**Guidance kiosk robot with touchscreen**

**Who needs it and why**
- City halls, libraries and clinics want visitors led to the right counter. The visitor picks a goal on the screen and follows the robot.
- Caretakers, not robot technicians, look after it.

**Targets**
- 60 robots a year.
- At most 620 wide, 700 long and 950 mm high; at most 45 kg.
- 1 m/s; stops from that within 0.5 m; turns round in a 900 mm passage.
- Eight hours a day at 71 W average, on 25.6 V; recharges itself at a floor dock within 10 h.
- On level floor, a hand leaning with 100 N on the screen or the head's edge must not rock it. Pulling the head back with 80 N must not topple it.
- If it touches someone while creeping past, it stops and presses with at most 100 N.
- Climbs 1:12 ramps and 5 mm sills; never drives down stairs.
- Stays put without power, yet one person can push it away.
- At most 45 dB(A) at 1 m.
- Survives 2 g jolts in a van.

**Surroundings and service**
- Indoors, 10 to 30 °C, hard floors.
- Visitors can't open it, even pulling a panel with 100 N.
- Battery and wheels are changed on site with hand tools, head in place.

**Must fit**
- 12 inch touchscreen, 280 x 212 x 26 mm, VESA 75.
- Computer, 150 x 130 x 50 mm, VESA 100.
- Emergency stop for a 22 mm panel hole.

**Cost**
- Parts: 6,500 euros a robot. Tooling for the visible skin: 25,000 euros in all.

**Maker**
- A small robot firm with an assembly hall. Regional suppliers cast, mould, machine, weld, print, laminate, form plastics, cut and bend sheet, wind springs, and make looms and circuit boards.

## Design

Directions: the robot leads nose first; the screen faces back to its follower. Sizes are in mm.

**Standing still under a leaning hand**

1. **Load cases.** I size the drive at the 45 kg limit, but tipping at 35 kg besides the ballast, some 4 less than I expect, as less weight is worse there. A hand on the head's near edge acts 170 behind the drive axle: 100 N x 0.17 m = 17 Nm.

2. **Two drive wheels near the middle, a caster at each end.** They turn the robot on the spot, in a circle of 750. Omni wheels would too, but their small rollers rattle and climb sills badly. With a front caster only, weight alone resists the hand, that of the robot and of its ballast: 343 N x 0.041 m + 35 N x 0.075 m = 16.7 Nm, too little. The rear caster's two springs add 78 N x 0.13 m = 10 Nm, even with the caster swung forward.

3. **The rear caster slides.** At the foot of a 1:12 ramp a rigid one would leave the drive wheels about 8 in the air. There the caster must rise 170 / 12 = 14; it has 18 up and 4 down. It runs on two hardened rods in long ball bearings, which don't lock when a sill pushes it. Stronger springs would resist tipping better, but take load off the tyres at that same spot.

4. **Two nylon glides end a backward tilt at 5.2 degrees.** The weight resists tipping over them with about 343 N x 0.24 m = 82 Nm, but the pressed rear caster, ahead of them, takes some 12 Nm off that. The 80 N pull gives 80 x 0.87 = 70 Nm, so that alone would leave nothing to spare. A steel plate of 3.6 kg, 15 thick, therefore lies under the battery as ballast, 0.29 m ahead of the glides: 35 N x 0.29 m = 10 Nm more. One of 8 kg would add 23 Nm, but take the robot to 47 kg.

**Quiet torque beside a wide battery**

5. **Motors in the wheels, without gears.** Ramp 37 N, acceleration at 0.5 m/s² 23 N and rolling 9 N make 69 N, or 69 x 0.08 / 2 = 2.8 Nm a wheel. The motor gives 3 Nm rated and 8 peak; 720 degrees/s on a 160 wheel is 1 m/s. A geared motor 130 long would reach to 29 from the middle plane, into the battery, and would whine.

6. **The axle is fixed and hollow, for the leads.** With 550 N at the tyre, jolts included, the worst section is at the clamp: 550 x 54 / 294 mm³ = 101 MPa, easy for C45, which yields at about 300. The axle sits in an aluminium arch and is capped from below, so the wheel comes out downward.

7. **Spring-applied brakes of 4 Nm.** The ramp asks 37 x 0.08 / 2 = 1.5 Nm a wheel. Two levers behind the door release them for pushing; their switches then keep power off the motors.

**Touching people, and not touching them**

8. **A floating bumper with 20 of stroke to front and rear.** Light beams trip after 2.5. At 0.1 m/s the brakes need 0.1 s, then the tyres' grip: 10 + 3 = 13. Four springs of 1.1 N/mm then press with 4 x 1.1 x 15.5 = 68 N. A rubber switching edge would need the same 13 of give after tripping, made to an oval 1.9 m round.

9. **The laser scanner looks out of the neck.** One tinted window serves its 270 degrees, and the neck's posts stand in its blind quarter. Low in the base it would need a slot across several panels. Two depth cameras, two rear sensors, three sonars and nine drop sensors cover what one plane misses. Two drop sensors see the floor about 510 ahead of the front caster, 140 more than the stop takes; at 420 only 50 would be left. They look at spots some 600 apart, so no wider stair slips between them. At this slant they are to be tested on dark floors.

**A skin that comes off under a fixed head**

10. **Vacuum-formed ABS, 3 thick.** The tooling limit decides this: injection moulds for shells this large would exceed it. Hand-laid glass fibre has cheap moulds, but much sanding and painting at 60 a year.

11. **The bell is split into five panels.** It is 320 across at the top and the head is 370, so a one-piece bell couldn't lift off. All but the door slide in level under the neck. The rim's opening, 394 x 470, does pass the head.

12. **One door for daily service.** Two pegs and four magnets place it; a hex-key latch is meant to keep visitors out. The 160 wide battery passes between column posts 180 apart.

**Carrying the head**

13. **Steel below, aluminium above.** A 4 mm steel base plate keeps weight low. Four 20 x 20 profiles carry the sensor deck, and four more the head. A welded frame would need a jig and straightening; these are sawn and tapped, and take nuts anywhere.

14. **The head cover stands on the bowl's rim** by two bonded ledges, so a leaning hand doesn't load its clips. The screen sits on a bent cradle, tilted 15 degrees.

**Power and wiring**

15. **Battery.** 71 W x 8 h / 0.9 = 631 Wh, or 25 Ah; I take a 30 Ah pack. The dock charges it at 5 A.

16. **Stop circuit.** Each of the button's two contacts opens a relay in the motors' supply, and the second also drops the brakes. The computer stays on.

17. **Cables.** Each wheel ends in one keyed plug. Motor and battery leads stay low, while signal and small supply cables climb the column and pass the neck behind the scanner.

**Making**

- Formed ABS: nine forms, with draft and rounded edges; openings are routed. One bumper dish gives both halves.
- Printed PA12: ribs, housings and bezel, which follow the curved skin without tools.
- Laser-cut sheet: plates, ballast, brackets and trays, bent where needed; threaded holes are drilled and tapped.
- Turned: drums, lids, stator carriers, axles, rods and acetal pieces. The drum's bearing seat and magnet bore share one chucking.
- Milled or routed: axle blocks, neck rings.
- Bought: motors, brakes, bearings, casters, battery, driver, computer, screen, sensors, latch. Two circuit boards are made to order.

**Assembly**

1. Axle blocks, front caster, charging contacts and bumper carrier on the base plate.
2. Rods and rear caster, battery tray with its ballast, column, main deck.
3. Wheels from below, battery, boards, computer.
4. Sensor deck, neck, bowl, screen, head cover.
5. Rim, front panel, side shells, hatch.
6. Drop sensors, bumper springs and halves, then the door.

For service, the battery comes out at the door, which frees the way to the brakes' screws; once unplugged and with their axle caps off, the wheels come out downward.

**Check against the brief**

- Size: met, 554 x 630 x 863. Mass: about 42.5 kg by estimate, of which 37.9 are pieces, 1 wires and parts on the boards, and 3.6 ballast. That leaves 2.5 kg for the changes still to come and for errors; to be weighed.
- Speed: met, ahead only. Stop: 0.37 m at an estimated 1.9 m/s² of grip; to be tested. Missed down a 1:12 ramp, where the slope takes 0.8 of that and adds 0.08 m/s before the brakes close: 0.1 + 1.08² / 2.2 = 0.63 m. The controller must hold it to 0.8 m/s there, for 0.44 m; that limit isn't set yet.
- Turning: met, 750.
- Running time: met on the 71 W budget, 768 x 0.9 / 71 = 9.7 h. Charging: met. A day takes 71 x 8 / 25.6 = 22 Ah; if the robot stays on in the dock, 56 W or 2.2 A of the 5 A go to it, and 22 / 2.8 = 8 h.
- Leaning hand: met, 27 Nm against 17. Facing up a ramp it can still rock.
- Pull of 80 N: to be tested. It rocks on to its glides from about 30 N, and there the sums leave 82 - 12 + 10 - 70 = 10 Nm for a jerk.
- Touch: met from ahead and behind. Missed for a push square on the side beside the rear posts, about which the bumper swings. Farther forward on the sides it gives about 9 at most, at the front posts, less than the 15.5 used lengthwise; to be tested. The carrier must slide sideways at all four posts, with springs and beams to suit; how far is to be worked out, and may widen the base.
- Reversing: the controller allows 0.1 m/s, though that takes longer. From 0.3 m/s the brakes alone would need about 55, and only turning the motors against the travel would keep the stop within the stroke. To be tested.
- Ramp: torque met; grip at its foot to be tested. Sill: about 83 N at the expected mass, a friction near 0.4; 7 N of it come from the ballast, which puts 11 N more on the front caster. To be tested.
- Stairs, noise and van jolts: to be tested.
- Staying put and pushing away: met, 4 Nm a wheel against 1.5 on the ramp, and about 9 N to push it on level floor with the brakes released.
- Closed to visitors: not shown at the latch, on the right. There 100 N would bend its 2 thick cam with 100 x 17 / 6.67 mm³ = 255 MPa, and mild steel yields at 235; its maker must state what it holds, or a thicker cam goes in. Missed at the door's left corner and along its lower edge, where the pegs pull straight out and only magnets hold: all four give 4 x 20 = 80 N at best, the lower two 40 N. Both places must be latched too; how the lower edge can catch and still let the door come off is to be worked out. The other panels hang on bonded ribs; both are to be tested at 100 N.
- Service and the three fits: met, but for a wheel the robot must first be raised by about 200 or laid down, as the brake's long lever comes out with it. A locking stand, still to be drawn, must come with each robot and hold it up, so that it can't drop on hands; two people lift it on, with the battery out. The axle caps' screws take only 4 Nm, as the cap spans a gap over a hollow axle.
- Temperature: to be tested. At the worst sizes the wheel bearings' seats may lose their press near 34 °C; the motors can warm them past that, so the rings are glued in as well as pressed.
- Cost: not costed. The parts must be priced against 6,500 euros and the nine forms against 25,000 before release. Formed skin, printed fittings and sawn profile serve it.

The bumper's sideways slide, the door's further latches and the stand are not in the model that follows yet. All three hold up its release.

design.py (build123d, millimetres) builds the pieces and their assembly, and ends with product, the parts list, where each made piece names the folder of its shop programs. Its other words: bodies: what moves as one, the first standing still; joins: how the copies of a body hold; joints: a tree, each at 0 in the pose drawn; after: joints that move first; holds_by: the pair that keeps a setting, or hand, or load; loose: taken away before the rest moves; stops: copies that meet at the end of a range; rolls: how it runs on the floor; springs: their two ends; cables: drawn only; order: each copy with the way it comes from, and how far; show: about six seconds of the product at work; along: threaded on before the wire is fixed; carries: the load of its use; yearly: how many are made in a year; spec: the ratings, loads, sizes and flows of such a product; turn: leaves its place by turning; drives: what moves each axis; tolerances: datums, sizes and fits that matter, by piece. Part 1 of 4:

FILE: design.py
"""Guide robot with a touchscreen. It drives toward +y; its screen, stop button and door face the follower at -y."""

import functools
import math

from build123d import *


# ---- Skin ----
WALL = 3  # formed shells
GLUE = 0.1  # bond line
OVAL_Y, OVAL_LONG = 50, 38  # the base is an oval: its centre, and its half length less its half width
BUMPER = dict(z0=30, z1=79, half=277, lean=3, reach=24, rise=24)  # clears a 1:12 ramp, a sill and the dock
BUMPER_OPEN, BUMPER_NOTCH = 237, (416, 328)  # half width of the opening under the rim, and its corners that let the tyres by
BUMPER_SEAM = 0.5  # two like halves butt at the sides; each is unscrewed from below and drawn off lengthwise
RIM = dict(z0=81, z1=186, half=255, lean=9.5, reach=12, rise=12)
RIM_OPEN, RIM_NOTCH = 197, 16  # it lifts off past the boards and over the head
LEDGE_Z, BELL_TOP = RIM["z1"], 550
BELL = [  # height, half width, rear, front; the first and last rows lie in the trimmed waste
    (160, 230, -218, 324), (LEDGE_Z, 226, -214, 314), (270, 210, -199, 277), (355, 190, -183, 234),
    (435, 174, -170, 199), (495, 165, -163, 179), (BELL_TOP, 160, -159, 165), (576, 158, -158, 160)]
SIDE_X, DOOR_HALF, SEAM_Z, SEAM = 123, 119.5, 431, 1.5
PANEL_LOW, PANEL_HIGH = LEDGE_Z + SEAM, BELL_TOP - 0.4  # the panels hang from the sensor deck, and the seam at the ledge takes up the scatter in height
LAP, LONG_LAP, LAP_T = 4, 16, 5  # the dark strips behind the upright seams; the wider lap stiffens the bowed front ones
LAP_BLUNT = 2.5  # takes the knife edges off the strips, where the bell's curve runs out into their sides
STOP_Z, STOP_HOLE = 434, 42
NOTCH_X, NOTCH = 68, (26, 15)
SONAR_X, SONAR_Z, SONAR_SLOT, SONAR_EYES = 163, 245, (63, 22), 26
FRONT_SLOT, FRONT_LEAN = (63, 26), 25  # the front sonar looks level out of the leaning skin
LOOKOUT_X, LOOKOUT_SLOT, LOOKOUT_TURN = 80, (15, 32), 49  # two drop sensors in the front panel see the floor about 510 ahead of the front caster
NECK_R, NECK_TOP, RING_H = 158, 698, 12
PILLAR_HALF, PILLAR_FLARE = 17, 12
HEAD_TILT, HEAD_Y, HEAD_Z = 15, -9, 806  # the head's own frame lies on its cover's rim
HEAD_A, HEAD_B, HEAD_FULL = 185, 177, 3.3
COVER = dict(z0=0, z1=16, lean=3, reach=21, rise=12)
SCREEN_V, OPENING, BEVEL, BEVEL_DEEP = 4, (250, 180), (3, 10), 3
GRILLE_V, GRILLE_PITCH, GRILLE_COUNT, GRILLE_HOLE = -123, 6, (21, 5), 2.5
EYE_V, EYE_HOLE, EYE_DISH, EYE_ANGLE = 123, 7, 16, 140

# ---- Chassis ----
PLATE, BEND_R, THIN = 3, 3, 1.5
CLEAR = {3: 3.4, 4: 4.5, 5: 5.5, 6: 6.6}
TAP_DRILL = {3: 2.5, 4: 3.3, 5: 4.2, 6: 5.0}
CLINCH = {3: (4.2, 6.3, 1.5), 4: (5.4, 7.9, 2), 5: (6.4, 8.7, 2)}  # shank, body, height
BASE_Z, BASE_T, BASE_HALF = 27, 4, 252
BASE_EDGE = 0.4  # the edges of its rim and wells are broken on both faces, as a hand that lifts the robot meets them
BASE_TOP = BASE_Z + BASE_T
DECK_TOP, DECK_HALF = LEDGE_Z - WALL, 216
DECK_Z = DECK_TOP - PLATE
RIB_H, RIB_REACH, RIB_PLAY, RIB_EAR, RIB_LEAD = 10, 25, 0.5, 16, 2
RIB_HALF, RIB_SPREAD = dict(left=112, right=112, front=80, rear=109), dict(left=27, right=27, front=39, rear=27)  # of the foot ribs, and of the top ribs in degrees
PANEL_PULL = dict(left=150, right=30, front=90, rear=270)  # the level way on which each panel slides out from under the neck
FOOT_GROOVE, FOOT_FLARE = (9, 4.5), 20  # width and depth; it takes the head of a rim screw
INSERT = {3: 6, 4: 8}  # length of the heat-set inserts
SENSOR_TOP, DISC_R = BELL_TOP - RIB_H, 150
SENSOR_Z = SENSOR_TOP - PLATE
HEAD_PLATE_Z = NECK_TOP + WALL
HEAD_PLATE_TOP = HEAD_PLATE_Z + PLATE
PROFILE, SLOT, LIP, CORE, POST_TAP = 20, 6.2, 1.8, 7.8, 14  # 20 series profile, slot 6
POST_X, POST_REAR, POST_FRONT = 100, -65, 80
ANGLE, ANGLE_HOLE = 30, 18
PILLAR_D = 12

# ---- Drive wheels; z runs outward along the axle from the tyre's middle, x points down ----
AXLE_Y, TRACK, WHEEL_D, TYRE_W, TYRE_BORE = -10, 360, 160, 42, 133  # the axle lies 44 behind the centre of mass, or 41 without the ballast; the tyre is 157.5 across until the drum stretches it
AXLE_Z = WHEEL_D / 2
DRUM_D, DRUM_LIP, DRUM_IN, DRUM_FLOOR, DRUM_OUT, DRUM_NOSE = 136, 139, -19, 15, 28, 50
ROTOR, STATOR, WINDING = (116, 106, 24), (105, 70, 22), 28  # outside, bore, length
INNER_BEARING, OUTER_BEARING = (17, 35, 10, 22.8), (15, 32, 9, 21)  # 6003-2RS C3 and 6002-2RS C3: bore, outside, width, inner ring
BEARING_PRESS = 0.025  # within both N7 and P7 of ISO 286: the outer rings turn under the load, and are glued in too, as warm aluminium can loosen them
LID_T, LID_SPIGOT, LID_BOSS, LID_LIP, LID_PCD = 4, 2, 48, 3, 126
AXLE_D, AXLE_END, AXLE_STEP, AXLE_FLAT, AXLE_BORE = 16, -84, -33, 6, 9
COLLAR_D, COLLAR_IN, COLLAR_OUT, CABLE_WINDOW = 21, -14, -3, (8, 9)
KEY, KEY_L, KEY_SUNK, KEY_Z = 5, 14, 3, 6  # DIN 6885 A 5 x 5 x 14
CARRIER_CUP, CARRIER_LIP, ENCODER_R, POLE_RING = 54, 74, 31, (64, LID_BOSS, 2)
BLOCK, BLOCK_BOLTS, BLOCK_H, ARCH = (30, 80), (16, 64), 69, 48
BLOCK_X = TRACK / 2 + AXLE_END + BLOCK[0] / 2
CAP, CAP_BOLTS, DOWEL, WHEEL_WELL = (BLOCK[0], 45, 10), (16, 30), (5, 12), (62, 166)
BRAKE, BRAKE_PCD, BRAKE_DISC, DISC_Z, BRAKE_PLATE_T = (84, 34, 21), 72, (62, 3), 14.5, 5  # outside, bore, length
BRAKE_Z = AXLE_END + BLOCK[0] + BRAKE_PLATE_T
HUB_D, HUB_BORE, HUB_FLATS, HUB_END, HUB_L = 32, 19, 25, -37, 9  # the brake disc's square of 25
LEVER, LEVER_Z, LEVER_LEAN, LEVER_SLOT, LEVER_Y = (135, 10, 3), 3, 15, 23, -40.5  # the hand release stands up through the deck, behind the door
RELEASE_SWITCH, SWITCH_PAD = (6.5, 20, 10), BRAKE[0] / 2 + 1  # opens as soon as the hand release leaves its rest
ANCHOR_R, ANCHOR_WASHER = 32, (9, 4.3, 0.8)  # two screws through the block hold the brake's plate, with 29 N m of friction
SHIM = (21, 15.05, 0.5)  # DIN 988, picked at assembly for 0.05 of end float
PRESS, SLIP, DOWEL_PLAY = 0.02, 0.05, 0.2

# ---- Casters ----
CASTER_D, CASTER_H, TRAIL, CASTER_PLATE, CASTER_HOLES, CASTER_SWEEP, CASTER_WELL = 65, 84, 20, 50, 38, 114, 124
FRONT_Y, REAR_Y = 250, -160
BRIDGE_W, BRIDGE_LEG, BRIDGE_FOOT = 56, 69.5, 99
SLIDE_T, ROD_X, ROD_D, ROD_FOOT, ROD_SPIGOT, ROD_PLAY = 6, 84, 10, 16, 3, 0.02
TRAVEL, DROOP = 18, 4  # up and down from level floor; a 1:12 ramp takes 14
TIP_STOP, TIP_STUD = (20, 7), 5
BUSH_D, BUSH_L, BUSH_FLANGE, BUSH_PCD, BUSH_FLOAT = 19, 55, (30, 6), 29, 1  # linear ball bearing LMK10L
SEAT_D, GUIDE_D, ROD_WASHER = 22, 15, (15, 5.3, 2)
CASTER_SPRING = dict(wire=2, outer=20, active_coils=11, free_length=80, fitted_length=62)  # 39 N each, as much as leaves the tyres their grip at a ramp's foot
SPRING_Z = CASTER_H + SLIDE_T + BUSH_FLANGE[1]
ROD_STEP_Z = SPRING_Z - BUSH_L - DROOP

# ---- Floating bumper ----
FLOAT_Z, FLOAT_HALF = 39, 230
BUMP, SWAY, SWING = 20, 9, 1.33  # its stroke lengthwise; sideways at the front posts, and in degrees
TRIP = 2.5  # each beam passes a notch in the carrier, and so much travel in any direction breaks one
GUIDE_POST, GUIDE_FOOT, GUIDE_PLAY, GUIDE_WALL, GUIDE_X, GUIDE_Y = 10, 40, 0.6, 10, 160, (-140, 240)  # it swings about the middle between the rear posts
STATION_AT, TONGUE, HOOK_HOLE, SPRING_BLOCK = ((124, -168), (GUIDE_X, 195)), (6, 8), 3, (20, 14)  # where the springs hook into the carrier
FLAG_X, FLAG_Y, FORK, FORK_SLOT, FORK_NOSE, FORK_HOLES = 218, 100, (36, 10, 19), (14, 5), 3, (-17, -28)  # the carrier's notched edges and their sensors
BUMPER_SPRING = dict(wire=1.5, outer=14, active_coils=20, free_length=54, fitted_length=76)  # two pull each way, 1.1 N/mm each: it trips at 13 N and bottoms at 90
SPRING_END = BUMPER_SPRING["fitted_length"]
KNEE, KNEE_TOP, KNEE_HALF, KNEE_SCREW, KNEE_ANGLES = (22, 14), 9, 244, 15, (20, 68, 112, 160)  # their screws lie outside the base plate

# ---- Neck and head, inside ----
RING_BORE, RING_WALL, RING_FLANGE, RING_SCREW_R, RING_NOTCH = 132, 10, 4, 141, 10
WINDOW_R, WINDOW_T, WINDOW_GAP, GROOVE_DEEP, GROOVE_PLAY, END_PLAY = 155.7, 2, 4.5, 5, 0.3, 0.8
BOWL_LAP, BOWL_R, BOWL_CORNER, BOWL_OPEN = 2, 157, 6.5, 131
SCREEN, GLASS, VESA = (280, 212, 26), (246, 172, 1.5), 75  # VESA 75
GASKET_T, GASKET_SET, GASKET_W = 5, 3.5, 5  # soft open-cell dust foam, 4 kPa at this squeeze: 18 N on the cover's hooks
CEILING = COVER["z1"] - WALL
GLASS_H = CEILING - BEVEL_DEEP - GASKET_SET
CRADLE_H = GLASS_H - SCREEN[2]
CRADLE, CRADLE_LEG, CRADLE_FOOT, CRADLE_W = (302, 156), 102, 134, 76
CLIP_X, CLIP_V, CLIP_W, CLIP_T, BARB, RAMP = 148, 50, 14, 3, 1.4, 1.25
COVER_SCREW_H, COVER_HOLE, BOSS = -10, 4, 12  # two screws under the cover's overhang
COVER_LEDGE_V, COVER_LEDGE_IN = 125, 14  # where a ledge begins, and how far it reaches in from the cover's edge
POD, SPEAKER_X, SPEAKER_EARS = (140, 34, 12), 35, 54
HOLDER, WEBCAM_EARS = (64, 16, 7), 52
FLOOR_CAMERA, LEVEL_CAMERA = dict(dip=35, nose=110, at=46), dict(dip=0, nose=86, at=34)  # the level one sees table tops and counters
DEPTH_X, DEPTH_HOLES, DEPTH_EDGE, BRACKET_T, BRACKET_Y = 47, 45, 16, 2, (44, 66)
REAR_SENSOR, REAR_SENSOR_HOLES, WING_T, WING_STEM = (36, 24, 12), 24, 4, (16, 28, 28)
REAR_EYE, REAR_YAW, REAR_DIP = (42, -124, 645), 15, 35  # either side of the pillar, two fields of 70 degrees fill the scanner's blind 90 and meet over the bumper

# ---- Electrics ----
BATTERY, BATTERY_Y, HANDLE, OUTLET, XT60 = (160, 200, 170), 65, (130, 25, 22), (50, 15), (16, 8, 7)
BALLAST, BALLAST_HOLES, BALLAST_TAP = (156, 196, 15), (100, 140), 8  # 3.6 kg of steel under the battery, against a pull at the head
BATTERY_Z = BASE_TOP + THIN + BALLAST[2]
BATTERY_TOP = BATTERY_Z + BATTERY[2]
TRAY_LIP, STRAP, STRAP_Y, PAD, PAD_SET = 40, (220, 30), -20, (150, 30, 8), 5.5
STRAP_Z = BATTERY_TOP + PAD_SET
BOARD, BOARD_CORNER, BOARD_X, BOARD_Y, STANDOFF = (64, 160, 1.6), 3, 146, 66, (4.2, 10)
BOARD_Z = DECK_Z + STANDOFF[1]
POWER_PLUGS = {"battery": (-12, 66), "motors": (12, 66), "ground": (0, 75), "charge": (24.5, -14), "stop": (-24, -14), "brake 1": (-9.5, 3), "brake 2": (-9.5, -5),
               "computer": (-24, -40), "head": (-24, -58), "neck": (-13.5, -71), "controller": (7, -71)}  # on the power board
CONTROL_PLUGS = {"power": (25, -40), "computer": (22, -15), "driver": (25, 12), "sonar 1": (-25, -44), "sonar 2": (-25, -27), "sonar 3": (25, 28),
                 "drop 1": (-25, 44), "drop 2": (-25, 27), "drop 3": (25, 44), "drop 4": (-25, -61), "drop 5": (25, -61), "drop 6": (-8, -74), "drop 7": (8, -74),
                 "drop 8": (-25, 61), "drop 9": (25, 61), "bumper 1": (-8, 74), "bumper 2": (8, 74)}  # on the base controller
SOCKET_D, SOCKET_FLANGE, SOCKET_L, WHEEL_PLUG = 17, 2, 12, (21, 36)  # M17 connector
DRIVER, DRIVER_Y, DRIVER_HOLES = (140, 80, 30), 210, (128, 50)
COMPUTER, COMPUTER_Z, COMPUTER_HOLES, PANEL = (150, 130, 50), 425, 100, (220, 130)  # VESA 100; ahead of the column, clear of the hand that lifts the battery
SERVICE_Y, SERVICE_HALF, SERVICE_Z, SERVICE_T, SWITCH_AT = -138, 48, (404, 465), 3, (122, 330)  # above and beside the battery's way out
STOP_BORE, STOP_STROKE, SWITCH_BORE = 22.3, 4, 12.2  # IEC 60947-5-1 mounting hole
BEZEL_SCREW_X, MAGNET, MAGNET_X, MAGNET_Z, STRIKE = 34, (10, 3), 42, 410, (10, 5.3, 1)
CATCH_GAP, DOOR_PULL = STRIKE[2] + GLUE, 150
POCKET_Y, POCKET_DROP = -132, 11  # room for a fingertip behind the door's edge
LATCH, LATCH_Y, LATCH_EARS, CAM = (16, 12), -120, 26, (33, 10, 2)  # its key goes in at the right notch
DOOR_PEG_X, DOOR_PEG_Y, DOOR_PEG_Z, DOOR_PEG_L, DOOR_SOCKET = 101, -127, 196, 10, 19  # the pegs' tips
SOCKET_SCREW_V, SOCKET_PIN = 12, (-4, 4)
SCANNER_Y, SCANNER_HOLES, FAN_Y, FAN, FAN_HOLES, FAN_SLOT, GUARD_T = 92, 40, -28, (60, 15), 50, (7, 10), 1.6  # 60 mm fan
AMPLIFIER, AMPLIFIER_EARS, GROMMET = (98, 10), 58, 30
CONTACT_D, CONTACT_NECK, CONTACT_FLANGE = 20, 12, (30, 4)
DROP_EARS, DROP_EYE, DROP_T, DROP_SOCKET, DROP_WAY = 20, 9, 2, (7, 5, 10), 10  # those in the base hang under the plate, with their sockets through it
GROUND, LOOM_Z, LOOM_EYE = (125, 55), 320, (18, 12)


def both(*points):
    """The points, left then right of the middle plane."""
    return [(side * x, y) for x, y in points for side in (-1, 1)]


def grid(w, h, x=0, y=0):
    return [(x + i * w / 2, y + j * h / 2) for j in (-1, 1) for i in (-1, 1)]


def polar(r, angle):
    return r * math.cos(math.radians(angle)), r * math.sin(math.radians(angle))


POSTS = both((POST_X, POST_REAR), (POST_X, POST_FRONT))
NECK_POSTS = both((60, -75), (60, 10))  # behind the scanner's 270 degrees
ANGLE_SCREWS = [(x + math.copysign(PROFILE / 2 + ANGLE_HOLE, x), y) for x, y in POSTS]
PILLARS, RODS = both((112, 226)), both((ROD_X, REAR_Y))
BLOCK_SCREWS = [p for x, y in both((BLOCK_X, AXLE_Y)) for p in grid(*BLOCK_BOLTS, x, y)]
CAP_SCREWS = [p for x, y in both((BLOCK_X, AXLE_Y)) for p in grid(*CAP_BOLTS, x, y)]
DOWELS = both((BLOCK_X, AXLE_Y - BLOCK_BOLTS[1] / 2), (BLOCK_X, AXLE_Y + BLOCK_BOLTS[1] / 2))
BRIDGE_HOLES = (178, 32)
BRIDGE_SCREWS = grid(*BRIDGE_HOLES, 0, FRONT_Y)
CASTER_SCREWS = grid(CASTER_HOLES, CASTER_HOLES)
BUSH_SCREWS = [(x + u, v) for x, _ in RODS for u, v in (polar(BUSH_PCD / 2, 45 + 90 * k) for k in range(4))]
GUIDES, TIP_STOPS = both(*[(GUIDE_X, y) for y in GUIDE_Y]), both((38, -222))
TRAY_HOLES, TRAY_SHIFT = (180, 98), 39
TRAY_SCREWS = grid(*TRAY_HOLES, 0, BATTERY_Y + TRAY_SHIFT)
BALLAST_SCREWS = grid(*BALLAST_HOLES, 0, BATTERY_Y)
DROPS, CONTACTS = [*both((205, 150)), (0, 326), *both((72, -212), (203, -104))], both((130, 125))  # ahead of and behind each wheel, ahead of the front caster and behind the rear one
DROP_TURNS = (0, 0, 0, 0, 0, -60, 60)
PANEL_STUDS = {"left": [(-189, 150)], "right": [(189, 150)], "front": both((60, 284))}  # the rim screws that hold a panel's foot
SHELL_SCREWS = both((166, -40))
DOOR_PEGS, SOCKET_SCREWS = both((DOOR_PEG_X, DOOR_PEG_Y)), both((DOOR_PEG_X, DOOR_PEG_Y + SOCKET_SCREW_V))
RIM_SCREWS = both((142, -128)) + [p for points in PANEL_STUDS.values() for p in points]
STRAP_SCREWS = both((STRAP[0] / 2 - 10, STRAP_Y))
BOARD_HOLES = both((25, -75), (25, 0), (25, 75))
BOARD_SCREWS = [(x + u, y + v) for x, y in both((BOARD_X, BOARD_Y)) for u, v in BOARD_HOLES]
DRIVER_SCREWS = grid(*DRIVER_HOLES, 0, DRIVER_Y)
SIDE_ANGLE = {"left": 180, "right": 0, "front": 90, "rear": 270}
RIB_HOLES = {"left": [(-132, -48), (-132, 48)], "right": [(132, -48), (132, 48)], "front": both((82, 116)), "rear": both((30, -120))}  # each has a free way down for a driver
RIB_SCREWS = [p for pair in RIB_HOLES.values() for p in pair]
RING_SCREWS = [polar(RING_SCREW_R, 45 + 90 * k) for k in range(4)]
FAN_SCREWS, SCANNER_SCREWS = grid(FAN_HOLES, FAN_HOLES, 0, FAN_Y), grid(SCANNER_HOLES, SCANNER_HOLES, 0, SCANNER_Y)
DECK_WAYS, NECK_WAYS, HEAD_WAY = both((121, -96), (125, 168), (104, 18)), [(0, -100), (0, 32)], (0, -60)
WHEEL_SOCKETS = both((99, 52))
CRADLE_SCREWS = grid(50, 2 * CRADLE_FOOT - 22)
BRACKET_SCREWS = [(side * DEPTH_X, y) for side in (-1, 1) for y in BRACKET_Y]
AMPLIFIER_SCREWS = [(AMPLIFIER[0], AMPLIFIER[1] + side * AMPLIFIER_EARS / 2) for side in (-1, 1)]
PANEL_SCREWS = grid(2 * POST_X, PANEL[1] - 30, 0, COMPUTER_Z)  # x and z
SERVICE_SCREWS = both((POST_X, SERVICE_Z[0] + 15), (POST_X, SENSOR_Z - 27))  # x and z
GRILLE = [((i - (GRILLE_COUNT[0] - 1) / 2) * GRILLE_PITCH, GRILLE_V + (j - (GRILLE_COUNT[1] - 1) / 2) * GRILLE_PITCH)
          for j in range(GRILLE_COUNT[1]) for i in range(GRILLE_COUNT[0])]
LID_SCREWS = [polar(LID_PCD / 2, 60 * k) for k in range(6)]
ENCODER_SCREWS = [(0, -ENCODER_R), (0, ENCODER_R)]
BRAKE_HOLES = [polar(BRAKE_PCD / 2, 120 * k) for k in range(3)]
BRAKE_TAPS = [polar(BRAKE_PCD / 2, LEVER_LEAN + 120 * k) for k in range(3)]
ANCHORS = [(0, -ANCHOR_R), (0, ANCHOR_R)]
SPRING_BLOCK_HOLES = [(SPRING_END + TONGUE[0] + SPRING_BLOCK[0] * k / 4, 0) for k in (1, 3)]

# ---- Frames ----
UP, DOWN, AHEAD, BEHIND = (0, 0, 1), (0, 0, -1), (0, 1, 0), (0, -1, 0)
ON = (Align.CENTER, Align.CENTER, Align.MIN)
UNDER = (Align.CENTER, Align.CENTER, Align.MAX)
HEAD = Location((0, HEAD_Y, HEAD_Z), (HEAD_TILT, 0, 0))
WHEELS = [Plane((side * TRACK / 2, AXLE_Y, AXLE_Z), x_dir=DOWN, z_dir=(side, 0, 0)).location for side in (-1, 1)]
BRAKES = [wheel * Location((0, 0, BRAKE_Z), (0, 0, side * LEVER_LEAN)) for side, wheel in zip((-1, 1), WHEELS)]
STATIONS = [Location((x, y, 0), (0, 0, math.copysign(90, -y))) for x, y in both(*STATION_AT)]  # x runs along the spring to its block
FORKS = [Location((x, y, BASE_TOP), (0, 0, 180 * (x < 0))) for x, y in both((FLAG_X + TRIP, FLAG_Y))]  # on the beams, with x outward
DROP_SEATS = [Location((x, y, BASE_Z - DROP_T), (0, 0, turn)) for (x, y), turn in zip(DROPS, DROP_TURNS)]
REAR_SEATS = [Location((side * REAR_EYE[0], *REAR_EYE[1:]), (0, 0, side * REAR_YAW)) * Rot(90 + REAR_DIP, 0, 0) for side in (-1, 1)]  # z runs along the view
SONAR_BACK, SONAR_EARS = -14, 55
SONAR_SEAT, FRONT_SEAT = Plane.XY.offset(SONAR_BACK), Plane(Location((0, -2, 0), (FRONT_LEAN, 0, 0))).offset(SONAR_BACK - 3)  # in their housings
LOOKOUT_SEAT = Plane(Location((0, 15, -10.5), (LOOKOUT_TURN + 180, 0, 0)))  # in its housing; the sensor looks along -z


def knee_place(angle):
    """On the carrier, under the bumper's flat top, with x outward."""
    c, s = polar(1, angle)
    a, b = KNEE_HALF, KNEE_HALF + OVAL_LONG
    return Plane((a * c, OVAL_Y + b * s, FLOAT_Z + WALL), x_dir=(c / a, s / b, 0), z_dir=UP).location


def depth_seat(dip, nose, at):
    """The face of a bracket on which its depth camera sits, with y up the leg and z along the view."""
    return Plane(Location((0, nose, HEAD_PLATE_Z - BRACKET_T / 2), (-dip, 0, 0)) * Plane((0, BRACKET_T / 2, -at), x_dir=(-1, 0, 0), z_dir=AHEAD).location)


def from_above(places, points):
    """Where the points of each place lie in x and y."""
    return [tuple((place * Pos(x, y)).position)[:2] for place in places for x, y in points]


KNEES = [knee_place(turn + angle) for turn in (0, 180) for angle in KNEE_ANGLES]
KNEE_SCREWS, DROP_SCREWS = from_above(KNEES, [(KNEE_SCREW, 0)]), from_above(DROP_SEATS, both((DROP_EARS / 2, 0)))
STATION_SCREWS, FORK_SCREWS = from_above(STATIONS, SPRING_BLOCK_HOLES), from_above(FORKS, [(u, 0) for u in FORK_HOLES])
DEPTH_SEATS = [Pos(side * DEPTH_X, 0) * depth_seat(**sizes).location for side, sizes in ((-1, FLOOR_CAMERA), (1, LEVEL_CAMERA))]


# ---- Shared features ----
def holes(points, d, plane=Plane.XY, deep=None):
    """Drills the piece in hand at the points of a plane: right through, or so deep under the plane."""
    reach = deep or 2000
    with Locations(*[plane.location * Pos(x, y) for x, y in points]):
        Cylinder(d / 2, reach, align=UNDER if deep else Align.CENTER, mode=Mode.SUBTRACT)


def tapped(points, size, plane, deep):
    """Blind threads, drilled three pitches deeper."""
    holes(points, size, plane, deep)
    holes(points, TAP_DRILL[size], plane, deep + 3 * (size - TAP_DRILL[size]))


def turned(profile):
    """The half section of a turned piece, from its corners (diameter, z)."""
    with BuildSketch(Plane.XZ) as half:
        with BuildLine():
            Polyline([(d / 2, z) for d, z in profile], close=True)
        make_face()
    return half.sketch


def strip(line, t, plane, r=BEND_R):
    """The section of bent sheet about its middle line."""
    line = [Vector(p) for p in line]
    ways = [(b - a).normalized() for a, b in zip(line, line[1:])]
    lefts = [Vector(-w.Y, w.X) for w in ways]
    mitres = [lefts[0], *((a + b) / (1 + a.dot(b)) for a, b in zip(lefts, lefts[1:])), lefts[-1]]
    turns = [a.cross(b).Z for a, b in zip(ways, ways[1:])]
    with BuildSketch(plane) as section:
        with BuildLine():
            faces = [FilletPolyline([p + m * side * t / 2 for p, m in zip(line, mitres)], radius=[r if turn * side > 0 else r + t for turn in turns]) for side in (-1, 1)]
            for end in (0, -1):
                Line(line[end] - mitres[end] * t / 2, line[end] + mitres[end] * t / 2)
        make_face()
    return section.sketch


def oval(half, z=0):
    """The base's outline of that half width."""
    with BuildSketch(Plane.XY.offset(z)) as outline:
        with Locations((0, OVAL_Y)):
            Ellipse(half + OVAL_LONG, half, rotation=90)
    return outline.sketch


def squircle(a, b, full, inset, plane):
    """An outline between an ellipse (full = 2) and a rectangle, set in evenly all round."""
    points = []
    for k in range(32):
        c, s = polar(1, 90 + k * 360 / 32)
        r = (abs(c / a) ** full + abs(s / b) ** full) ** (-1 / full)
        normal = Vector(math.copysign(abs(c / a) ** (full - 1), c) / a, math.copysign(abs(s / b) ** (full - 1), s) / b).normalized()
        points.append(plane.from_local_coords(Vector(r * c, r * s) - normal * inset))
    return Face(Wire([Edge.make_spline(points, periodic=True, parameters=list(range(33)))]))


def dome(outline, z0, z1, lean, reach, rise, wall=0, past=0):
    """A drafted wall that rounds over into a flat top; outline(inset, z) gives its sections. With wall: the room inside."""
    slope, last = math.tan(math.radians(lean)), 84
    first = math.degrees(math.atan(slope * rise / reach))
    lift = lambda angle: math.sin(math.radians(angle)) / math.sin(math.radians(last))
    centre = (z1 - rise + rise * lift(first) - z0) * slope + polar(reach, first)[0]
    angles = [first + (last - first) * k / 5 for k in range(6)]
    rows = [(centre - polar(reach - wall, a)[0], z1 - rise + (rise - wall) * lift(a)) for a in angles]
    foot = (rows[0][0] - (rows[0][1] - z0 + past) * slope, z0 - past)
    with BuildPart() as body:
        loft([outline(*foot), outline(*rows[0])])
        loft([outline(*row) for row in rows])
    return body.part


@functools.cache
def oval_body(name, wall=0, past=0):
    sizes = dict({"bumper": BUMPER, "rim": RIM}[name])
    half = sizes.pop("half")
    return dome(lambda inset, z: oval(half - inset, z), **sizes, wall=wall, past=past)


@functools.cache
def bell_body(wall=0):
    """The bell from which the five panels are cut. With wall: the room inside."""
    with BuildPart() as body:
        for k, (z, half, rear, front) in enumerate(BELL):
            low, high = BELL[max(k - 1, 0)], BELL[min(k + 1, len(BELL) - 1)]
            side, back, nose = (wall * math.hypot(1, (high[i] - low[i]) / (high[0] - low[0])) for i in (1, 2, 3))
            with BuildSketch(Plane.XY.offset(z)):
                with Locations((0, (rear + back + front - nose) / 2)):
                    Ellipse((front - nose - rear - back) / 2, half - side, rotation=90)
        loft()
    return body.part


@functools.cache
def on_bell(x, z, toward, wall=0):
    """The plane that touches the bell at x and z, in front (toward = 1) or behind (-1); its x axis is level."""
    skin = max(bell_body(wall).faces(), key=lambda face: face.area)
    point, normal = max(skin.find_intersection_points(Axis((x, 0, z), AHEAD)), key=lambda hit: hit[0].Y * toward)
    return Plane(point, x_dir=Vector(UP).cross(normal), z_dir=normal)


def sonar_planes():
    """Left, right and front."""
    return [on_bell(-SONAR_X, SONAR_Z, -1), on_bell(SONAR_X, SONAR_Z, -1), on_bell(0, SONAR_Z, 1)]


def lookout_planes():
    return [on_bell(side * LOOKOUT_X, SONAR_Z, 1) for side in (-1, 1)]


def block(x0, x1, y0, y1, z0, z1):
    return Solid.make_box(x1 - x0, y1 - y0, z1 - z0, Plane((x0, y0, z0)))


@functools.cache
def cover_body(wall=0, past=0):
    """The head's cover with the bevelled recess round the screen. With wall: the room inside."""
    with BuildPart() as body:
        add(dome(lambda inset, z: squircle(HEAD_A, HEAD_B, HEAD_FULL, inset, Plane.XY.offset(z)), **COVER, wall=wall, past=past))
        slope = (BEVEL[1] - BEVEL[0]) / BEVEL_DEEP
        wider = wall * (math.hypot(1, slope) - slope)
        for z, grow in ((-BEVEL_DEEP, BEVEL[0] + wider), (1, BEVEL[1] + slope + wider)):
            with BuildSketch(Plane.XY.offset(COVER["z1"] - wall + z)):
                with Locations((0, SCREEN_V)):
                    RectangleRounded(OPENING[0] + 2 * grow, OPENING[1] + 2 * grow, 3 + grow / 3)
        loft(mode=Mode.SUBTRACT)
    return body.part


@functools.cache
def bowl_body(wall=0, past=0):
    """From the neck's circle up to the cover's rim, in the head's frame. With wall: the room inside."""
    level = lambda z: Plane(HEAD.inverse() * Pos(0, 0, z))
    corner, side = BOWL_CORNER - wall, wall * 1.06
    rows = [squircle(BOWL_R, BOWL_R, 2, BOWL_CORNER - polar(BOWL_CORNER - side, a)[1], level(NECK_TOP + BOWL_CORNER - polar(corner, a)[0])) for a in range(0, 81, 20)]
    rows.append(squircle(HEAD_A, HEAD_B, HEAD_FULL, WALL + 0.6 + side, Plane.XY.offset(BOWL_LAP)))
    if past:
        rows.append(squircle(HEAD_A, HEAD_B, HEAD_FULL, WALL + 0.6 + side - past / 4, Plane.XY.offset(BOWL_LAP + past)))
    with BuildPart() as body:
        loft(rows, ruled=True)
    return body.part


@functools.cache
def on_bowl(side):
    """The plane in the head's frame on which a cover screw bears."""
    hits = [hit for face in bowl_body().faces() for hit in face.find_intersection_points(Axis((0, 0, COVER_SCREW_H), (1, 0, 0)))]
    point, normal = max(hits, key=lambda hit: hit[0].X)
    return Plane((side * point.X, 0, point.Z), x_dir=(0, side, 0), z_dir=(side * normal.X, 0, normal.Z))


# ---- Shells ----
def bumper_opening():
    with BuildSketch() as opening:
        add(oval(BUMPER_OPEN))
        with Locations((0, OVAL_Y)):
            RectangleRounded(*BUMPER_NOTCH, 10)
    return opening.sketch


def make_bumper():
    with BuildPart() as bumper:
        add(oval_body("bumper"))
        add(oval_body("bumper", WALL, 1), mode=Mode.SUBTRACT)
        extrude(bumper_opening(), amount=LEDGE_Z, mode=Mode.SUBTRACT)
        add(block(-400, 400, -400, OVAL_Y + BUMPER_SEAM / 2, 0, LEDGE_Z), mode=Mode.SUBTRACT)
    return bumper.part


def rim_opening():
    with BuildSketch() as opening:
        add(oval(RIM_OPEN))
        with Locations(*RODS):
            Circle(RIM_NOTCH / 2)
    return opening.sketch


def make_rim():
    with BuildPart() as rim:
        add(oval_body("rim"))
        add(oval_body("rim", WALL, 1), mode=Mode.SUBTRACT)
        extrude(rim_opening(), amount=BELL_TOP, mode=Mode.SUBTRACT)
        holes(RIM_SCREWS, CLEAR[5])
    return rim.part


def panel(*bounds):
    """What the bell's wall has within a box."""
    with BuildPart() as shell:
        add(block(*bounds))
        add(bell_body(), mode=Mode.INTERSECT)
        add(bell_body(WALL), mode=Mode.SUBTRACT)
    return shell.part


def make_left_shell():
    with BuildPart() as shell:
        add(panel(-400, -SIDE_X, -400, 400, PANEL_LOW, PANEL_HIGH))
        with BuildSketch(sonar_planes()[0]):
            SlotOverall(*SONAR_SLOT)
        extrude(amount=15, both=True, mode=Mode.SUBTRACT)
    return shell.part


def make_right_shell():
    with BuildPart() as shell:
        add(make_left_shell())
        mirror(about=Plane.YZ, mode=Mode.REPLACE)
    return shell.part


def make_front_panel():
    with BuildPart() as shell:
        add(panel(-DOOR_HALF, DOOR_HALF, 0, 400, PANEL_LOW, PANEL_HIGH))
        with BuildSketch(sonar_planes()[2]):
            SlotOverall(*FRONT_SLOT)
        extrude(amount=15, both=True, mode=Mode.SUBTRACT)
        for plane in lookout_planes():
            with BuildSketch(plane):
                SlotOverall(*LOOKOUT_SLOT[::-1], rotation=90)
            extrude(amount=15, both=True, mode=Mode.SUBTRACT)
    return shell.part


def rear_openings(grow=0):
    """The stop button's hole and the two finger notches, which door and hatch share."""
    with BuildSketch(Plane.XZ) as openings:
        with Locations((0, STOP_Z)):
            Circle(STOP_HOLE / 2 + grow)
        with Locations(*both((NOTCH_X, SEAM_Z))):
            Ellipse(NOTCH[0] / 2 + grow, NOTCH[1] / 2 + grow)
    return openings.sketch


def make_door():
    with BuildPart() as door:
        add(panel(-DOOR_HALF, DOOR_HALF, -400, 0, PANEL_LOW, SEAM_Z - SEAM / 2))
        extrude(rear_openings(), amount=400, mode=Mode.SUBTRACT)
    return door.part


def make_hatch():
    with BuildPart() as hatch:
        add(panel(-DOOR_HALF, DOOR_HALF, -400, 0, SEAM_Z + SEAM / 2, PANEL_HIGH))
        extrude(rear_openings(), amount=400, mode=Mode.SUBTRACT)
    return hatch.part


def make_seam_strip(side, end):  # bonded behind a side shell's rear edge or the front panel's; the next panel laps over it
    xs, ys = sorted((side * (DOOR_HALF - (LONG_LAP if end > 0 else LAP)), side * (SIDE_X + LAP))), sorted((0, end * 400))
    with BuildPart() as backing:
        add(block(*xs, *ys, PANEL_LOW, PANEL_HIGH))
        add(bell_body(WALL + GLUE), mode=Mode.INTERSECT)
        add(bell_body(WALL + LAP_T), mode=Mode.SUBTRACT)
        inboard, outboard = backing.faces().filter_by(Plane.YZ).sort_by(Axis.X, reverse=side < 0)
        upright = lambda face: face.edges().sort_by(SortBy.LENGTH)[-2:].sort_by(Axis.Y, reverse=end < 0)
        chamfer([upright(inboard)[-1], upright(outboard)[0]], LAP_BLUNT)
    return backing.part


def ears(points, where):
    """Adds to the sketch in hand a round-ended ear about each point, which runs out toward that panel."""
    with Locations(*[Location(p, SIDE_ANGLE[where]) for p in points]):
        Circle(RIB_EAR / 2)
        Rectangle(RIB_REACH, RIB_EAR, align=(Align.MIN, Align.CENTER))


def make_foot_rib(where):  # bonded flush with a panel's lower edge; its flared grooves slide on to the rim's screws, but the door's pegs into two sockets
    r, (mouth, wider) = FOOT_GROOVE[0] / 2, polar(RIB_REACH, FOOT_FLARE)
    with BuildPart() as rib:
        with BuildSketch(Plane.XY.offset(PANEL_LOW)):
            with Locations((0, OVAL_Y)):
                Rectangle(400, 2 * RIB_HALF[where], rotation=SIDE_ANGLE[where], align=(Align.MIN, Align.CENTER))
            add(oval(BELL[1][1] - WALL - RIB_REACH), mode=Mode.SUBTRACT)
        extrude(amount=RIB_H)
        if where in ("left", "right"):  # an ear, screwed to a standoff within reach of the door
            with BuildSketch(Plane.XY.offset(BOARD_Z)):
                ears([SHELL_SCREWS[where == "right"]], where)
            extrude(amount=PLATE)
            holes(SHELL_SCREWS, CLEAR[3])
        add(bell_body(WALL + GLUE), mode=Mode.INTERSECT)
        if where in PANEL_STUDS:
            with BuildSketch(Plane.XY.offset(PANEL_LOW)):
                with Locations(*[Location(p, PANEL_PULL[where]) for p in PANEL_STUDS[where]]):
                    Circle(r)
                    Polygon((0, r), (-r, r), (-r - mouth, r + wider), (-r - mouth, -r - wider), (-r, -r), (0, -r), align=None)
            extrude(amount=FOOT_GROOVE[1], mode=Mode.SUBTRACT)
        else:
            for x, y in DOOR_PEGS:
                add(block(x - 7, x + 7, y - DOOR_PEG_L - 25, y - DOOR_PEG_L, PANEL_LOW, DOOR_PEG_Z + 7))
                with Locations(Plane((x, y - STRIKE[2], DOOR_PEG_Z), z_dir=BEHIND)):
                    Cylinder(STRIKE[0] / 2, DOOR_PEG_L, align=ON)
    return rib.part


def make_door_socket():  # takes a peg of the door and draws it on to a magnet
    half, high, mouth = DOOR_SOCKET / 2, DOOR_PEG_Z - DECK_TOP, 1 - DOOR_PEG_L
    with BuildPart() as socket:
        add(block(-half, half, mouth, MAGNET[1] + 3, 0, high + half))
        add(block(-6, 6, 0, SOCKET_SCREW_V + 5, 0, PLATE))
        with Locations((0, SOCKET_PIN[0], 0)):
            Cylinder(SOCKET_PIN[1] / 2, PLATE - EDGE, align=UNDER)
        bore = Plane((0, mouth, high), z_dir=BEHIND)
        with Locations(bore):
            CounterSinkHole(STRIKE[0] / 2 + 0.25, half - 1.5, -mouth, 82)
        holes([(0, 0)], MAGNET[0] + GLUE, bore, MAGNET[1] - mouth)
        holes([(0, SOCKET_SCREW_V)], CLEAR[4])
    return socket.part


def make_door_keeper():  # bonded to the door; the latch's cam turns down in front of its hook
    face, tip, half = LATCH_Y + LATCH[1] + CAM[2] + 0.5, SEAM_Z - CAM[0], 9
    with BuildPart() as keeper:
        with BuildSketch(Plane.YZ.offset(NOTCH_X)):
            Polygon((-200, tip - 28), (-152, tip - 28), (-135, tip - 10), (face + 6, tip - 10), (face + 6, tip + 8), (face, tip + 8), (face, tip - 2),
                    (-146, tip - 2), (-146, tip + 6), (-200, tip + 6), align=None)
        extrude(amount=half, both=True)
        add(bell_body(WALL + GLUE), mode=Mode.INTERSECT)
    return keeper.part


def make_top_rib(where):  # bonded flush with a panel's upper edge; it slides in between sensor deck and neck, and is screwed from below
    turn, spread = SIDE_ANGLE[where], RIB_SPREAD[where]
    with BuildPart() as rib:
        with BuildSketch(Plane.XY.offset(SENSOR_TOP)):
            Polygon((0, 0), polar(400, turn - spread), polar(400, turn + spread), align=None)
            Circle(RING_BORE, mode=Mode.SUBTRACT)
            ears(RIB_HOLES[where], where)
        extrude(amount=PANEL_HIGH - SENSOR_TOP)
        chamfer(rib.edges().group_by(Axis.Z)[0], RIB_LEAD)
        add(bell_body(WALL + GLUE), mode=Mode.INTERSECT)
        holes(RIB_HOLES[where], 4 + 1)  # for M4 inserts
    return rib.part


def make_button_bezel():  # backs the door's seam, lines its openings and holds its magnets and its latch
    back, (wide, high) = SERVICE_Y + 10, NOTCH
    with BuildPart() as bezel:
        with BuildSketch(Plane.XZ.offset(-back)):
            with Locations((0, SEAM_Z)):
                RectangleRounded(2 * NOTCH_X + wide + 10, high + 10, 6)
            with Locations(*both((NOTCH_X, SEAM_Z - POCKET_DROP / 2))):
                RectangleRounded(wide + 10, high + 10 + POCKET_DROP, 6)
            with Locations((0, STOP_Z)):
                Circle(STOP_HOLE / 2 + 4)
            with Locations(*both((MAGNET_X, MAGNET_Z + 6))):
                RectangleRounded(26, 30, 6)
        extrude(amount=60)
        with BuildSketch(Plane.XZ.offset(-LATCH_Y)):
            with Locations((NOTCH_X, SEAM_Z)):
                RectangleRounded(LATCH_EARS + 8, LATCH[0] + 6, 4)
        extrude(amount=LATCH_Y - back)
        add(bell_body(WALL + CATCH_GAP), mode=Mode.INTERSECT)
        add(block(-SERVICE_HALF - 2, SERVICE_HALF + 2, SERVICE_Y, 0, 0, BELL_TOP), mode=Mode.SUBTRACT)
        with BuildSketch(Plane.XZ.offset(-POCKET_Y)):
            with Locations(*both((NOTCH_X, SEAM_Z - POCKET_DROP / 2))):
                RectangleRounded(wide + 1, high + 2 + POCKET_DROP, high / 2)
        extrude(amount=60, mode=Mode.SUBTRACT)
        holes([(0, STOP_Z)], STOP_HOLE + 1, Plane.XZ.offset(63 - SERVICE_Y), 60)
        holes([(0, STOP_Z)], STOP_HOLE - 10, Plane.XZ)
        holes([(NOTCH_X, SEAM_Z)], LATCH[0] + 0.3, Plane.XZ)
        holes([(NOTCH_X + side * LATCH_EARS / 2, SEAM_Z) for side in (-1, 1)], 2.3, Plane.XZ.offset(9 - LATCH_Y), 9)
        holes(both((BEZEL_SCREW_X, STOP_Z)), 2.3, Plane.XZ.offset(-SERVICE_Y + 10), 10)
        for side in (-1, 1):
            holes([(0, 0)], MAGNET[0] + GLUE, on_bell(side * MAGNET_X, MAGNET_Z, -1, WALL), CATCH_GAP + MAGNET[1])
    return bezel.part


def skin_plug(slot, flange, deep, bond=2 * GLUE):
    """Fills a slot in the skin, with a flange that is bonded behind it; both are crowned to suit."""
    with BuildPart() as plug:
        for (wide, high), crown, face in (([s - 2 * GLUE for s in slot], 215, 0), (flange, 170, -WALL - bond)):
            with BuildPart():
                with BuildSketch(Plane.XY.offset(-deep)):
                    SlotOverall(max(wide, high), min(wide, high), rotation=90 * (high > wide))
                extrude(amount=deep + 6)
                with Locations((0, 0, face - crown)):
                    Cylinder(crown, 60, rotation=(90, 0, 0), mode=Mode.INTERSECT)
    return plug.part


def sonar_housing(slot, seat):
    with BuildPart() as housing:
        add(skin_plug(slot, [s + 7 for s in slot], 30))
        split(bisect_by=seat)
        holes(both((SONAR_EYES / 2, 0)), 16.5, seat)
        holes(both((SONAR_EARS / 2, 0)), 1.7, seat.offset(7), 7)
    return housing.part


def make_sonar_housing():
    return sonar_housing(SONAR_SLOT, SONAR_SEAT)


def make_front_sonar_housing():
    return sonar_housing(FRONT_SLOT, FRONT_SEAT)


def make_lookout_housing():
    with BuildPart() as housing:
        add(skin_plug(LOOKOUT_SLOT, (DROP_EARS + 12, LOOKOUT_SLOT[1] + 16), 17, 4 * GLUE))
        with Locations(LOOKOUT_SEAT.location * Pos(0, -6.5)):
            Box(2 * DROP_EARS, 40, 40, align=(Align.CENTER, Align.MIN, Align.MIN), mode=Mode.SUBTRACT)
        holes([(0, 0)], DROP_EYE, LOOKOUT_SEAT, 40)
        holes(both((DROP_EARS / 2, 0)), 2.3, LOOKOUT_SEAT, 8)
    return housing.part


def make_neck_ring():
    inside, outside = 2 * (WINDOW_R - WINDOW_T - GROOVE_PLAY), 2 * (WINDOW_R + GROOVE_PLAY)
    d, step, floor = 2 * NECK_R, 2 * (NECK_R - RING_WALL), RING_H - GROOVE_DEEP
    with BuildPart() as ring:
        revolve(turned([(2 * RING_BORE, 0), (d, 0), (d, RING_H), (outside, RING_H), (outside, floor), (inside, floor), (inside, RING_H - 1),
                        (inside - 2, RING_H), (step, RING_H), (step, RING_FLANGE), (2 * RING_BORE, RING_FLANGE)]))
        holes(RING_SCREWS, CLEAR[4])
        add(block(-RING_NOTCH / 2, RING_NOTCH / 2, WINDOW_T / 2 - WINDOW_R, -RING_BORE, floor, RING_H), mode=Mode.SUBTRACT)  # keys the pillar to the rear
    return ring.part


BAND_H = NECK_TOP - BELL_TOP - 2 * RING_H
WINDOW_H = BAND_H + 2 * GROOVE_DEEP - END_PLAY


def make_neck_window():
    with BuildPart() as window:
        with BuildSketch():
            Circle(WINDOW_R)
            Circle(WINDOW_R - WINDOW_T, mode=Mode.SUBTRACT)
            Polygon((0, 0), polar(400, 270 - WINDOW_GAP), polar(400, 270 + WINDOW_GAP), align=None, mode=Mode.SUBTRACT)
        extrude(amount=WINDOW_H)
    return window.part


def make_neck_pillar():
    high, core = BAND_H - END_PLAY, polar(WINDOW_R, WINDOW_GAP)[1] - 1
    with BuildPart() as pillar:
        with BuildSketch(Plane.XZ):
            Rectangle(2 * (PILLAR_HALF + PILLAR_FLARE), high, align=(Align.CENTER, Align.MIN))
            with Locations(*both((PILLAR_HALF + 2 * PILLAR_FLARE, high / 2))):
                RectangleRounded(4 * PILLAR_FLARE, high - 3, PILLAR_FLARE, mode=Mode.SUBTRACT)
        extrude(amount=200)
        Cylinder(NECK_R, high, align=ON, mode=Mode.INTERSECT)
        Cylinder(WINDOW_R + GROOVE_PLAY, high, align=ON, mode=Mode.SUBTRACT)
        spine, key, tenon = NECK_R - RING_WALL, RING_NOTCH / 2 - GROOVE_PLAY, GROOVE_DEEP - 1
        for outer, inner, half, past in ((WINDOW_R + 1, spine, core, 0), (WINDOW_R, WINDOW_R - WINDOW_T, core, tenon), (WINDOW_R, spine, key, tenon)):  # spine, tenons and keys
            with BuildSketch(Plane.XY.offset(-past)):
                Circle(outer)
                Circle(inner, mode=Mode.SUBTRACT)
                Rectangle(2 * half, 200, align=(Align.CENTER, Align.MAX), mode=Mode.INTERSECT)
            extrude(amount=high + 2 * past)
        (x, _, z), (wide, tall, _), foot = REAR_EYE, REAR_SENSOR, BELL_TOP + RING_H
        with Locations((0, -spine - WINDOW_T, z - foot)):  # a stem with a wing for each rear sensor
            Box(*WING_STEM, align=(Align.CENTER, Align.MIN, Align.CENTER))
        for side, seat in zip((-1, 1), REAR_SEATS):
            wing = Plane(Pos(0, 0, -foot) * seat)
            with BuildSketch(wing):
                with Locations((side * (wide / 2 - x) / 2, 0)):
                    RectangleRounded(wide / 2 + x, tall, 3)
            extrude(amount=-WING_T)
            holes(both((REAR_SENSOR_HOLES / 2, 0)), CLEAR[3], wing, WING_T)
    return pillar.part


def make_head_bowl():
    floor = Plane(HEAD.inverse() * Pos(0, 0, HEAD_PLATE_Z + 1))
    with BuildPart() as bowl:
        add(bowl_body())
        add(bowl_body(WALL), mode=Mode.SUBTRACT)
        holes([(0, 0)], 2 * BOWL_OPEN, floor, WALL + 2)
        holes(RING_SCREWS, CLEAR[4], floor, WALL + 2)
        for side in (-1, 1):
            holes([(0, 0)], COVER_HOLE, on_bowl(side).offset(1), WALL + 2)
    return bowl.part


def make_head_cover():
    with BuildPart() as cover:
        add(cover_body())
        add(cover_body(WALL, 1), mode=Mode.SUBTRACT)
        with BuildSketch():
            with Locations((0, SCREEN_V)):
                RectangleRounded(*OPENING, 2)
        extrude(amount=COVER["z1"], mode=Mode.SUBTRACT)
        holes(GRILLE, GRILLE_HOLE)
        with Locations((0, EYE_V, COVER["z1"])):
            CounterSinkHole(EYE_HOLE / 2, EYE_DISH / 2, COVER["z1"], EYE_ANGLE)
    return cover.part


BOSS_FACE = -WALL - 1.5 * GLUE

def make_clip_rail():  # hangs from the cover; its hooks spring over the cradle's edge and let go on a ramp, and its arm is screwed to the bowl
    catch, seat = CRADLE_H - PLATE - CEILING, Plane(Pos(0, 0, -CEILING) * on_bowl(1).offset(BOSS_FACE).location)
    corner = lambda up, deep: tuple(seat.from_local_coords((0, up, -deep)))[::2]
    with BuildPart() as rail:
        with Locations((CLIP_X + 2, 0, 0)):
            Box(14, 2 * CLIP_V + CLIP_W + 10, 3, align=UNDER)
        for v in (-CLIP_V, CLIP_V):
            with BuildSketch(Plane.XZ.offset(-v)):
                x = CLIP_X + GLUE
                Polygon((x - 2, -3), (x, -5), (x, catch), (CLIP_X - BARB, catch - RAMP), (CLIP_X - BARB, catch - RAMP - 1), (x + 1, catch - 7),
                        (x + CLIP_T, catch - 7), (x + CLIP_T, -6), (x + CLIP_T + 3, -3), align=None)
            extrude(amount=CLIP_W / 2, both=True)
        with BuildSketch(Plane.XZ):
            Polygon((CLIP_X - 5, -3), (CLIP_X - 2, -15), corner(-BOSS / 2, BOSS), corner(-BOSS / 2, 0), corner(BOSS / 2, 0), (CLIP_X + 9, -3), align=None)
        extrude(amount=CLIP_W / 2, both=True)
        holes([(0, 0)], 3 + 1, seat, INSERT[3] + 2)  # for an M3 insert
    return rail.part


def make_cover_ledge():  # bonded in the cover's rounded edge, front and rear; it stands on the bowl's rim and takes a leaning hand
    with BuildPart() as ledge:
        add(block(-HEAD_A, HEAD_A, COVER_LEDGE_V, HEAD_B, BOWL_LAP + GLUE, CEILING))
        add(cover_body(WALL + GLUE), mode=Mode.INTERSECT)
        extrude(squircle(HEAD_A, HEAD_B, HEAD_FULL, COVER_LEDGE_IN, Plane.XY), amount=COVER["z1"], dir=UP, mode=Mode.SUBTRACT)
    return ledge.part


def make_speaker_pod():
    with BuildPart() as pod:
        with BuildSketch():
            RectangleRounded(*POD[:2], 4)
        extrude(amount=-POD[2])
        with BuildSketch():
            RectangleRounded(POD[0] - 12, POD[1] - 6, 2)
        extrude(amount=-3, mode=Mode.SUBTRACT)
        with BuildSketch():
            with Locations(*both((SPEAKER_X, 0))):
                SlotOverall(42, 22)
            SlotOverall(24, 6, rotation=90)  # lets the cooling air out
        extrude(amount=-POD[2], mode=Mode.SUBTRACT)
        holes([(x + side * SPEAKER_EARS / 2, 0) for x in (-SPEAKER_X, SPEAKER_X) for side in (-1, 1)], 2.3)
    return pod.part


def make_camera_holder():
    with BuildPart() as holder:
        with BuildSketch():
            RectangleRounded(*HOLDER[:2], 3)
            RectangleRounded(WEBCAM_EARS - 12, HOLDER[1] - 5, 1, mode=Mode.SUBTRACT)
        extrude(amount=-HOLDER[2])
        holes(both((WEBCAM_EARS / 2, 0)), 1.7)
    return holder.part


def make_screen_gasket():
    with BuildPart() as gasket:
        with BuildSketch():
            RectangleRounded(OPENING[0] + 2 * GASKET_W, OPENING[1] + 2 * GASKET_W, 6)
            RectangleRounded(*OPENING, 2, mode=Mode.SUBTRACT)
        extrude(amount=GASKET_T)
    return gasket.part


def make_screen_cradle():
    middle = Plane(HEAD * Pos(0, 0, CRADLE_H - PLATE / 2))
    roof = lambda y: (y, middle.origin.Z + (y - middle.origin.Y) * math.tan(math.radians(HEAD_TILT)))
    foot = HEAD_PLATE_TOP + PLATE / 2
    with BuildPart() as cradle:
        line = [(-CRADLE_FOOT, foot), (-CRADLE_LEG, foot), roof(-CRADLE_LEG), roof(CRADLE_LEG), (CRADLE_LEG, foot), (CRADLE_FOOT, foot)]
        extrude(strip(line, PLATE, Plane.YZ), amount=CRADLE_W / 2, both=True)
        with BuildSketch(middle):
            RectangleRounded(*CRADLE, 10)
            with Locations(*grid(2 * CLIP_X + 10, 2 * CLIP_V)):
                Rectangle(10, CLIP_W + 0.6, mode=Mode.SUBTRACT)
        extrude(amount=PLATE / 2, both=True)
        with BuildSketch(middle):
            with Locations(*both((92, 0))):
                RectangleRounded(70, 110, 10)  # for the screen's plugs and its heat
        extrude(amount=PLATE, both=True, mode=Mode.SUBTRACT)
        holes(grid(VESA, VESA, 0, SCREEN_V), CLEAR[4], middle.offset(PLATE), 2 * PLATE)
        holes(CRADLE_SCREWS, CLEAR[4], Plane.XY.offset(foot + PLATE), 2 * PLATE)
    return cradle.part


def depth_bracket(sizes):
    seat, z = depth_seat(**sizes), HEAD_PLATE_Z - BRACKET_T / 2
    tip = seat.from_local_coords((0, -DEPTH_EDGE, -BRACKET_T / 2))
    with BuildPart() as bracket:
        extrude(strip([(BRACKET_Y[0] - 10, z), (sizes["nose"], z), (tip.Y, tip.Z)], BRACKET_T, Plane.YZ, BRACKET_T), amount=14, both=True)
        with BuildSketch(seat):
            RectangleRounded(DEPTH_HOLES + DEPTH_EDGE, 2 * DEPTH_EDGE, 4)
        extrude(amount=-BRACKET_T)
        holes(both((DEPTH_HOLES / 2, 0)), CLEAR[3], seat, BRACKET_T)
        holes([(0, y) for y in BRACKET_Y], CLINCH[4][0], Plane.XY.offset(HEAD_PLATE_Z), BRACKET_T)
    return bracket.part


def make_camera_bracket():
    return depth_bracket(FLOOR_CAMERA)


def make_level_bracket():
    return depth_bracket(LEVEL_CAMERA)


BASE_TAPS = {3: DROP_SCREWS, 4: GUIDES + [GROUND] + TRAY_SCREWS, 5: TIP_STOPS}


def make_base_plate():
    with BuildPart() as plate:
        with BuildSketch():
            add(oval(BASE_HALF))
            with Locations(*both((TRACK / 2, AXLE_Y))):
                RectangleRounded(*WHEEL_WELL, 16, mode=Mode.SUBTRACT)
            with Locations(*both((BLOCK_X + BLOCK[0] / 2 + BRAKE[2] - EDGE, AXLE_Y))):
                RectangleRounded(2 * BRAKE[2], BRAKE[0] + 8, 3, mode=Mode.SUBTRACT)
            with Locations(*both((BLOCK_X + 4, AXLE_Y))):
                RectangleRounded(BLOCK[0] + 20, ARCH, 3, mode=Mode.SUBTRACT)  # wheel, brake, axle and cap come out downward
        extrude(amount=BASE_T)
        holes([(0, FRONT_Y), (0, REAR_Y)], CASTER_WELL)
        holes(POSTS + PILLARS, CLEAR[5])
        holes(RODS, ROD_D)
        holes(BLOCK_SCREWS + BALLAST_SCREWS, CLEAR[6])
        holes(DOWELS, DOWEL[0] + DOWEL_PLAY)
        holes(BRIDGE_SCREWS, CLINCH[5][0])
        holes(DROPS, DROP_WAY)
        holes(STATION_SCREWS + FORK_SCREWS, CLEAR[3])
        holes(CONTACTS, CONTACT_NECK + 0.3)
        for size, points in BASE_TAPS.items():
            holes(points, size)
    return plate.part


def make_main_deck():
    with BuildPart() as deck:
        with BuildSketch():
            add(oval(DECK_HALF))
            with Locations((0, BATTERY_Y)):
                RectangleRounded(BATTERY[0] + 8, BATTERY[1] + 8, 4, mode=Mode.SUBTRACT)
            with Locations(*both((TRACK / 2 + BRAKE_Z + LEVER_Z + LEVER[2] / 2, LEVER_Y))):
                RectangleRounded(LEVER_SLOT, LEVER_SLOT, 3, mode=Mode.SUBTRACT)
            with Locations(*POSTS):
                Rectangle(PROFILE + 0.6, PROFILE + 0.6, mode=Mode.SUBTRACT)
        extrude(amount=PLATE)
        holes(ANGLE_SCREWS + PILLARS + RODS, CLEAR[5])
        holes(DRIVER_SCREWS + SOCKET_SCREWS, CLINCH[4][0])
        holes([(x, y + SOCKET_PIN[0]) for x, y in DOOR_PEGS], SOCKET_PIN[1] + 0.3)
        holes(WHEEL_SOCKETS, SOCKET_D + 0.3)
        holes(STRAP_SCREWS + RIM_SCREWS, CLINCH[5][0])
        holes(BOARD_SCREWS + SHELL_SCREWS, STANDOFF[0])
        holes(DECK_WAYS, GROMMET)
    return deck.part


def make_sensor_deck():
    with BuildPart() as deck:
        Cylinder(DISC_R, PLATE, align=ON)
        holes(POSTS + NECK_POSTS, CLEAR[5])
        holes(RING_SCREWS + FAN_SCREWS, CLINCH[4][0])
        holes(RIB_SCREWS, CLEAR[4] + RIB_PLAY)  # sets the seams
        holes(SCANNER_SCREWS, CLEAR[3])
        with BuildSketch():  # the fan's guard
            for k in range(-2, 3):
                with Locations((k * FAN_SLOT[1], FAN_Y)):
                    SlotOverall(2 * math.sqrt((FAN[0] / 2 - 3) ** 2 - (k * FAN_SLOT[1]) ** 2) // 1, FAN_SLOT[0], rotation=90)
        extrude(amount=PLATE, mode=Mode.SUBTRACT)
        holes(NECK_WAYS, GROMMET)
    return deck.part


def make_head_plate():
    with BuildPart() as plate:
        Cylinder(DISC_R, PLATE, align=ON)
        holes(NECK_POSTS, CLEAR[5])
        holes(RING_SCREWS + CRADLE_SCREWS, CLINCH[4][0])
        holes(BRACKET_SCREWS, CLEAR[4])
        holes(AMPLIFIER_SCREWS, CLINCH[3][0])
        holes([HEAD_WAY], GROMMET)
        holes([(0, 5), (-100, 0)], 50)  # cooling air
    return plate.part


def profile_outline():
    """20 x 20 with a slot of 6 in each side."""
    o, lip, core, wide = PROFILE / 2, PROFILE / 2 - LIP, CORE / 2, 5.5
    half = [(o, SLOT / 2), (lip, SLOT / 2), (lip, wide), (wide + 1.1, wide), (core, core - 1.1)]
    side = [(o, 1 - o), *[(x, -y) for x, y in half], *half[::-1], (o, o - 1)]
    return [p for c, s in ((1, 0), (0, 1), (-1, 0), (0, -1)) for p in [(c * x - s * y, s * x + c * y) for x, y in side]]


COLUMN_L, NECK_POST_L = SENSOR_Z - BASE_TOP, HEAD_PLATE_Z - SENSOR_TOP
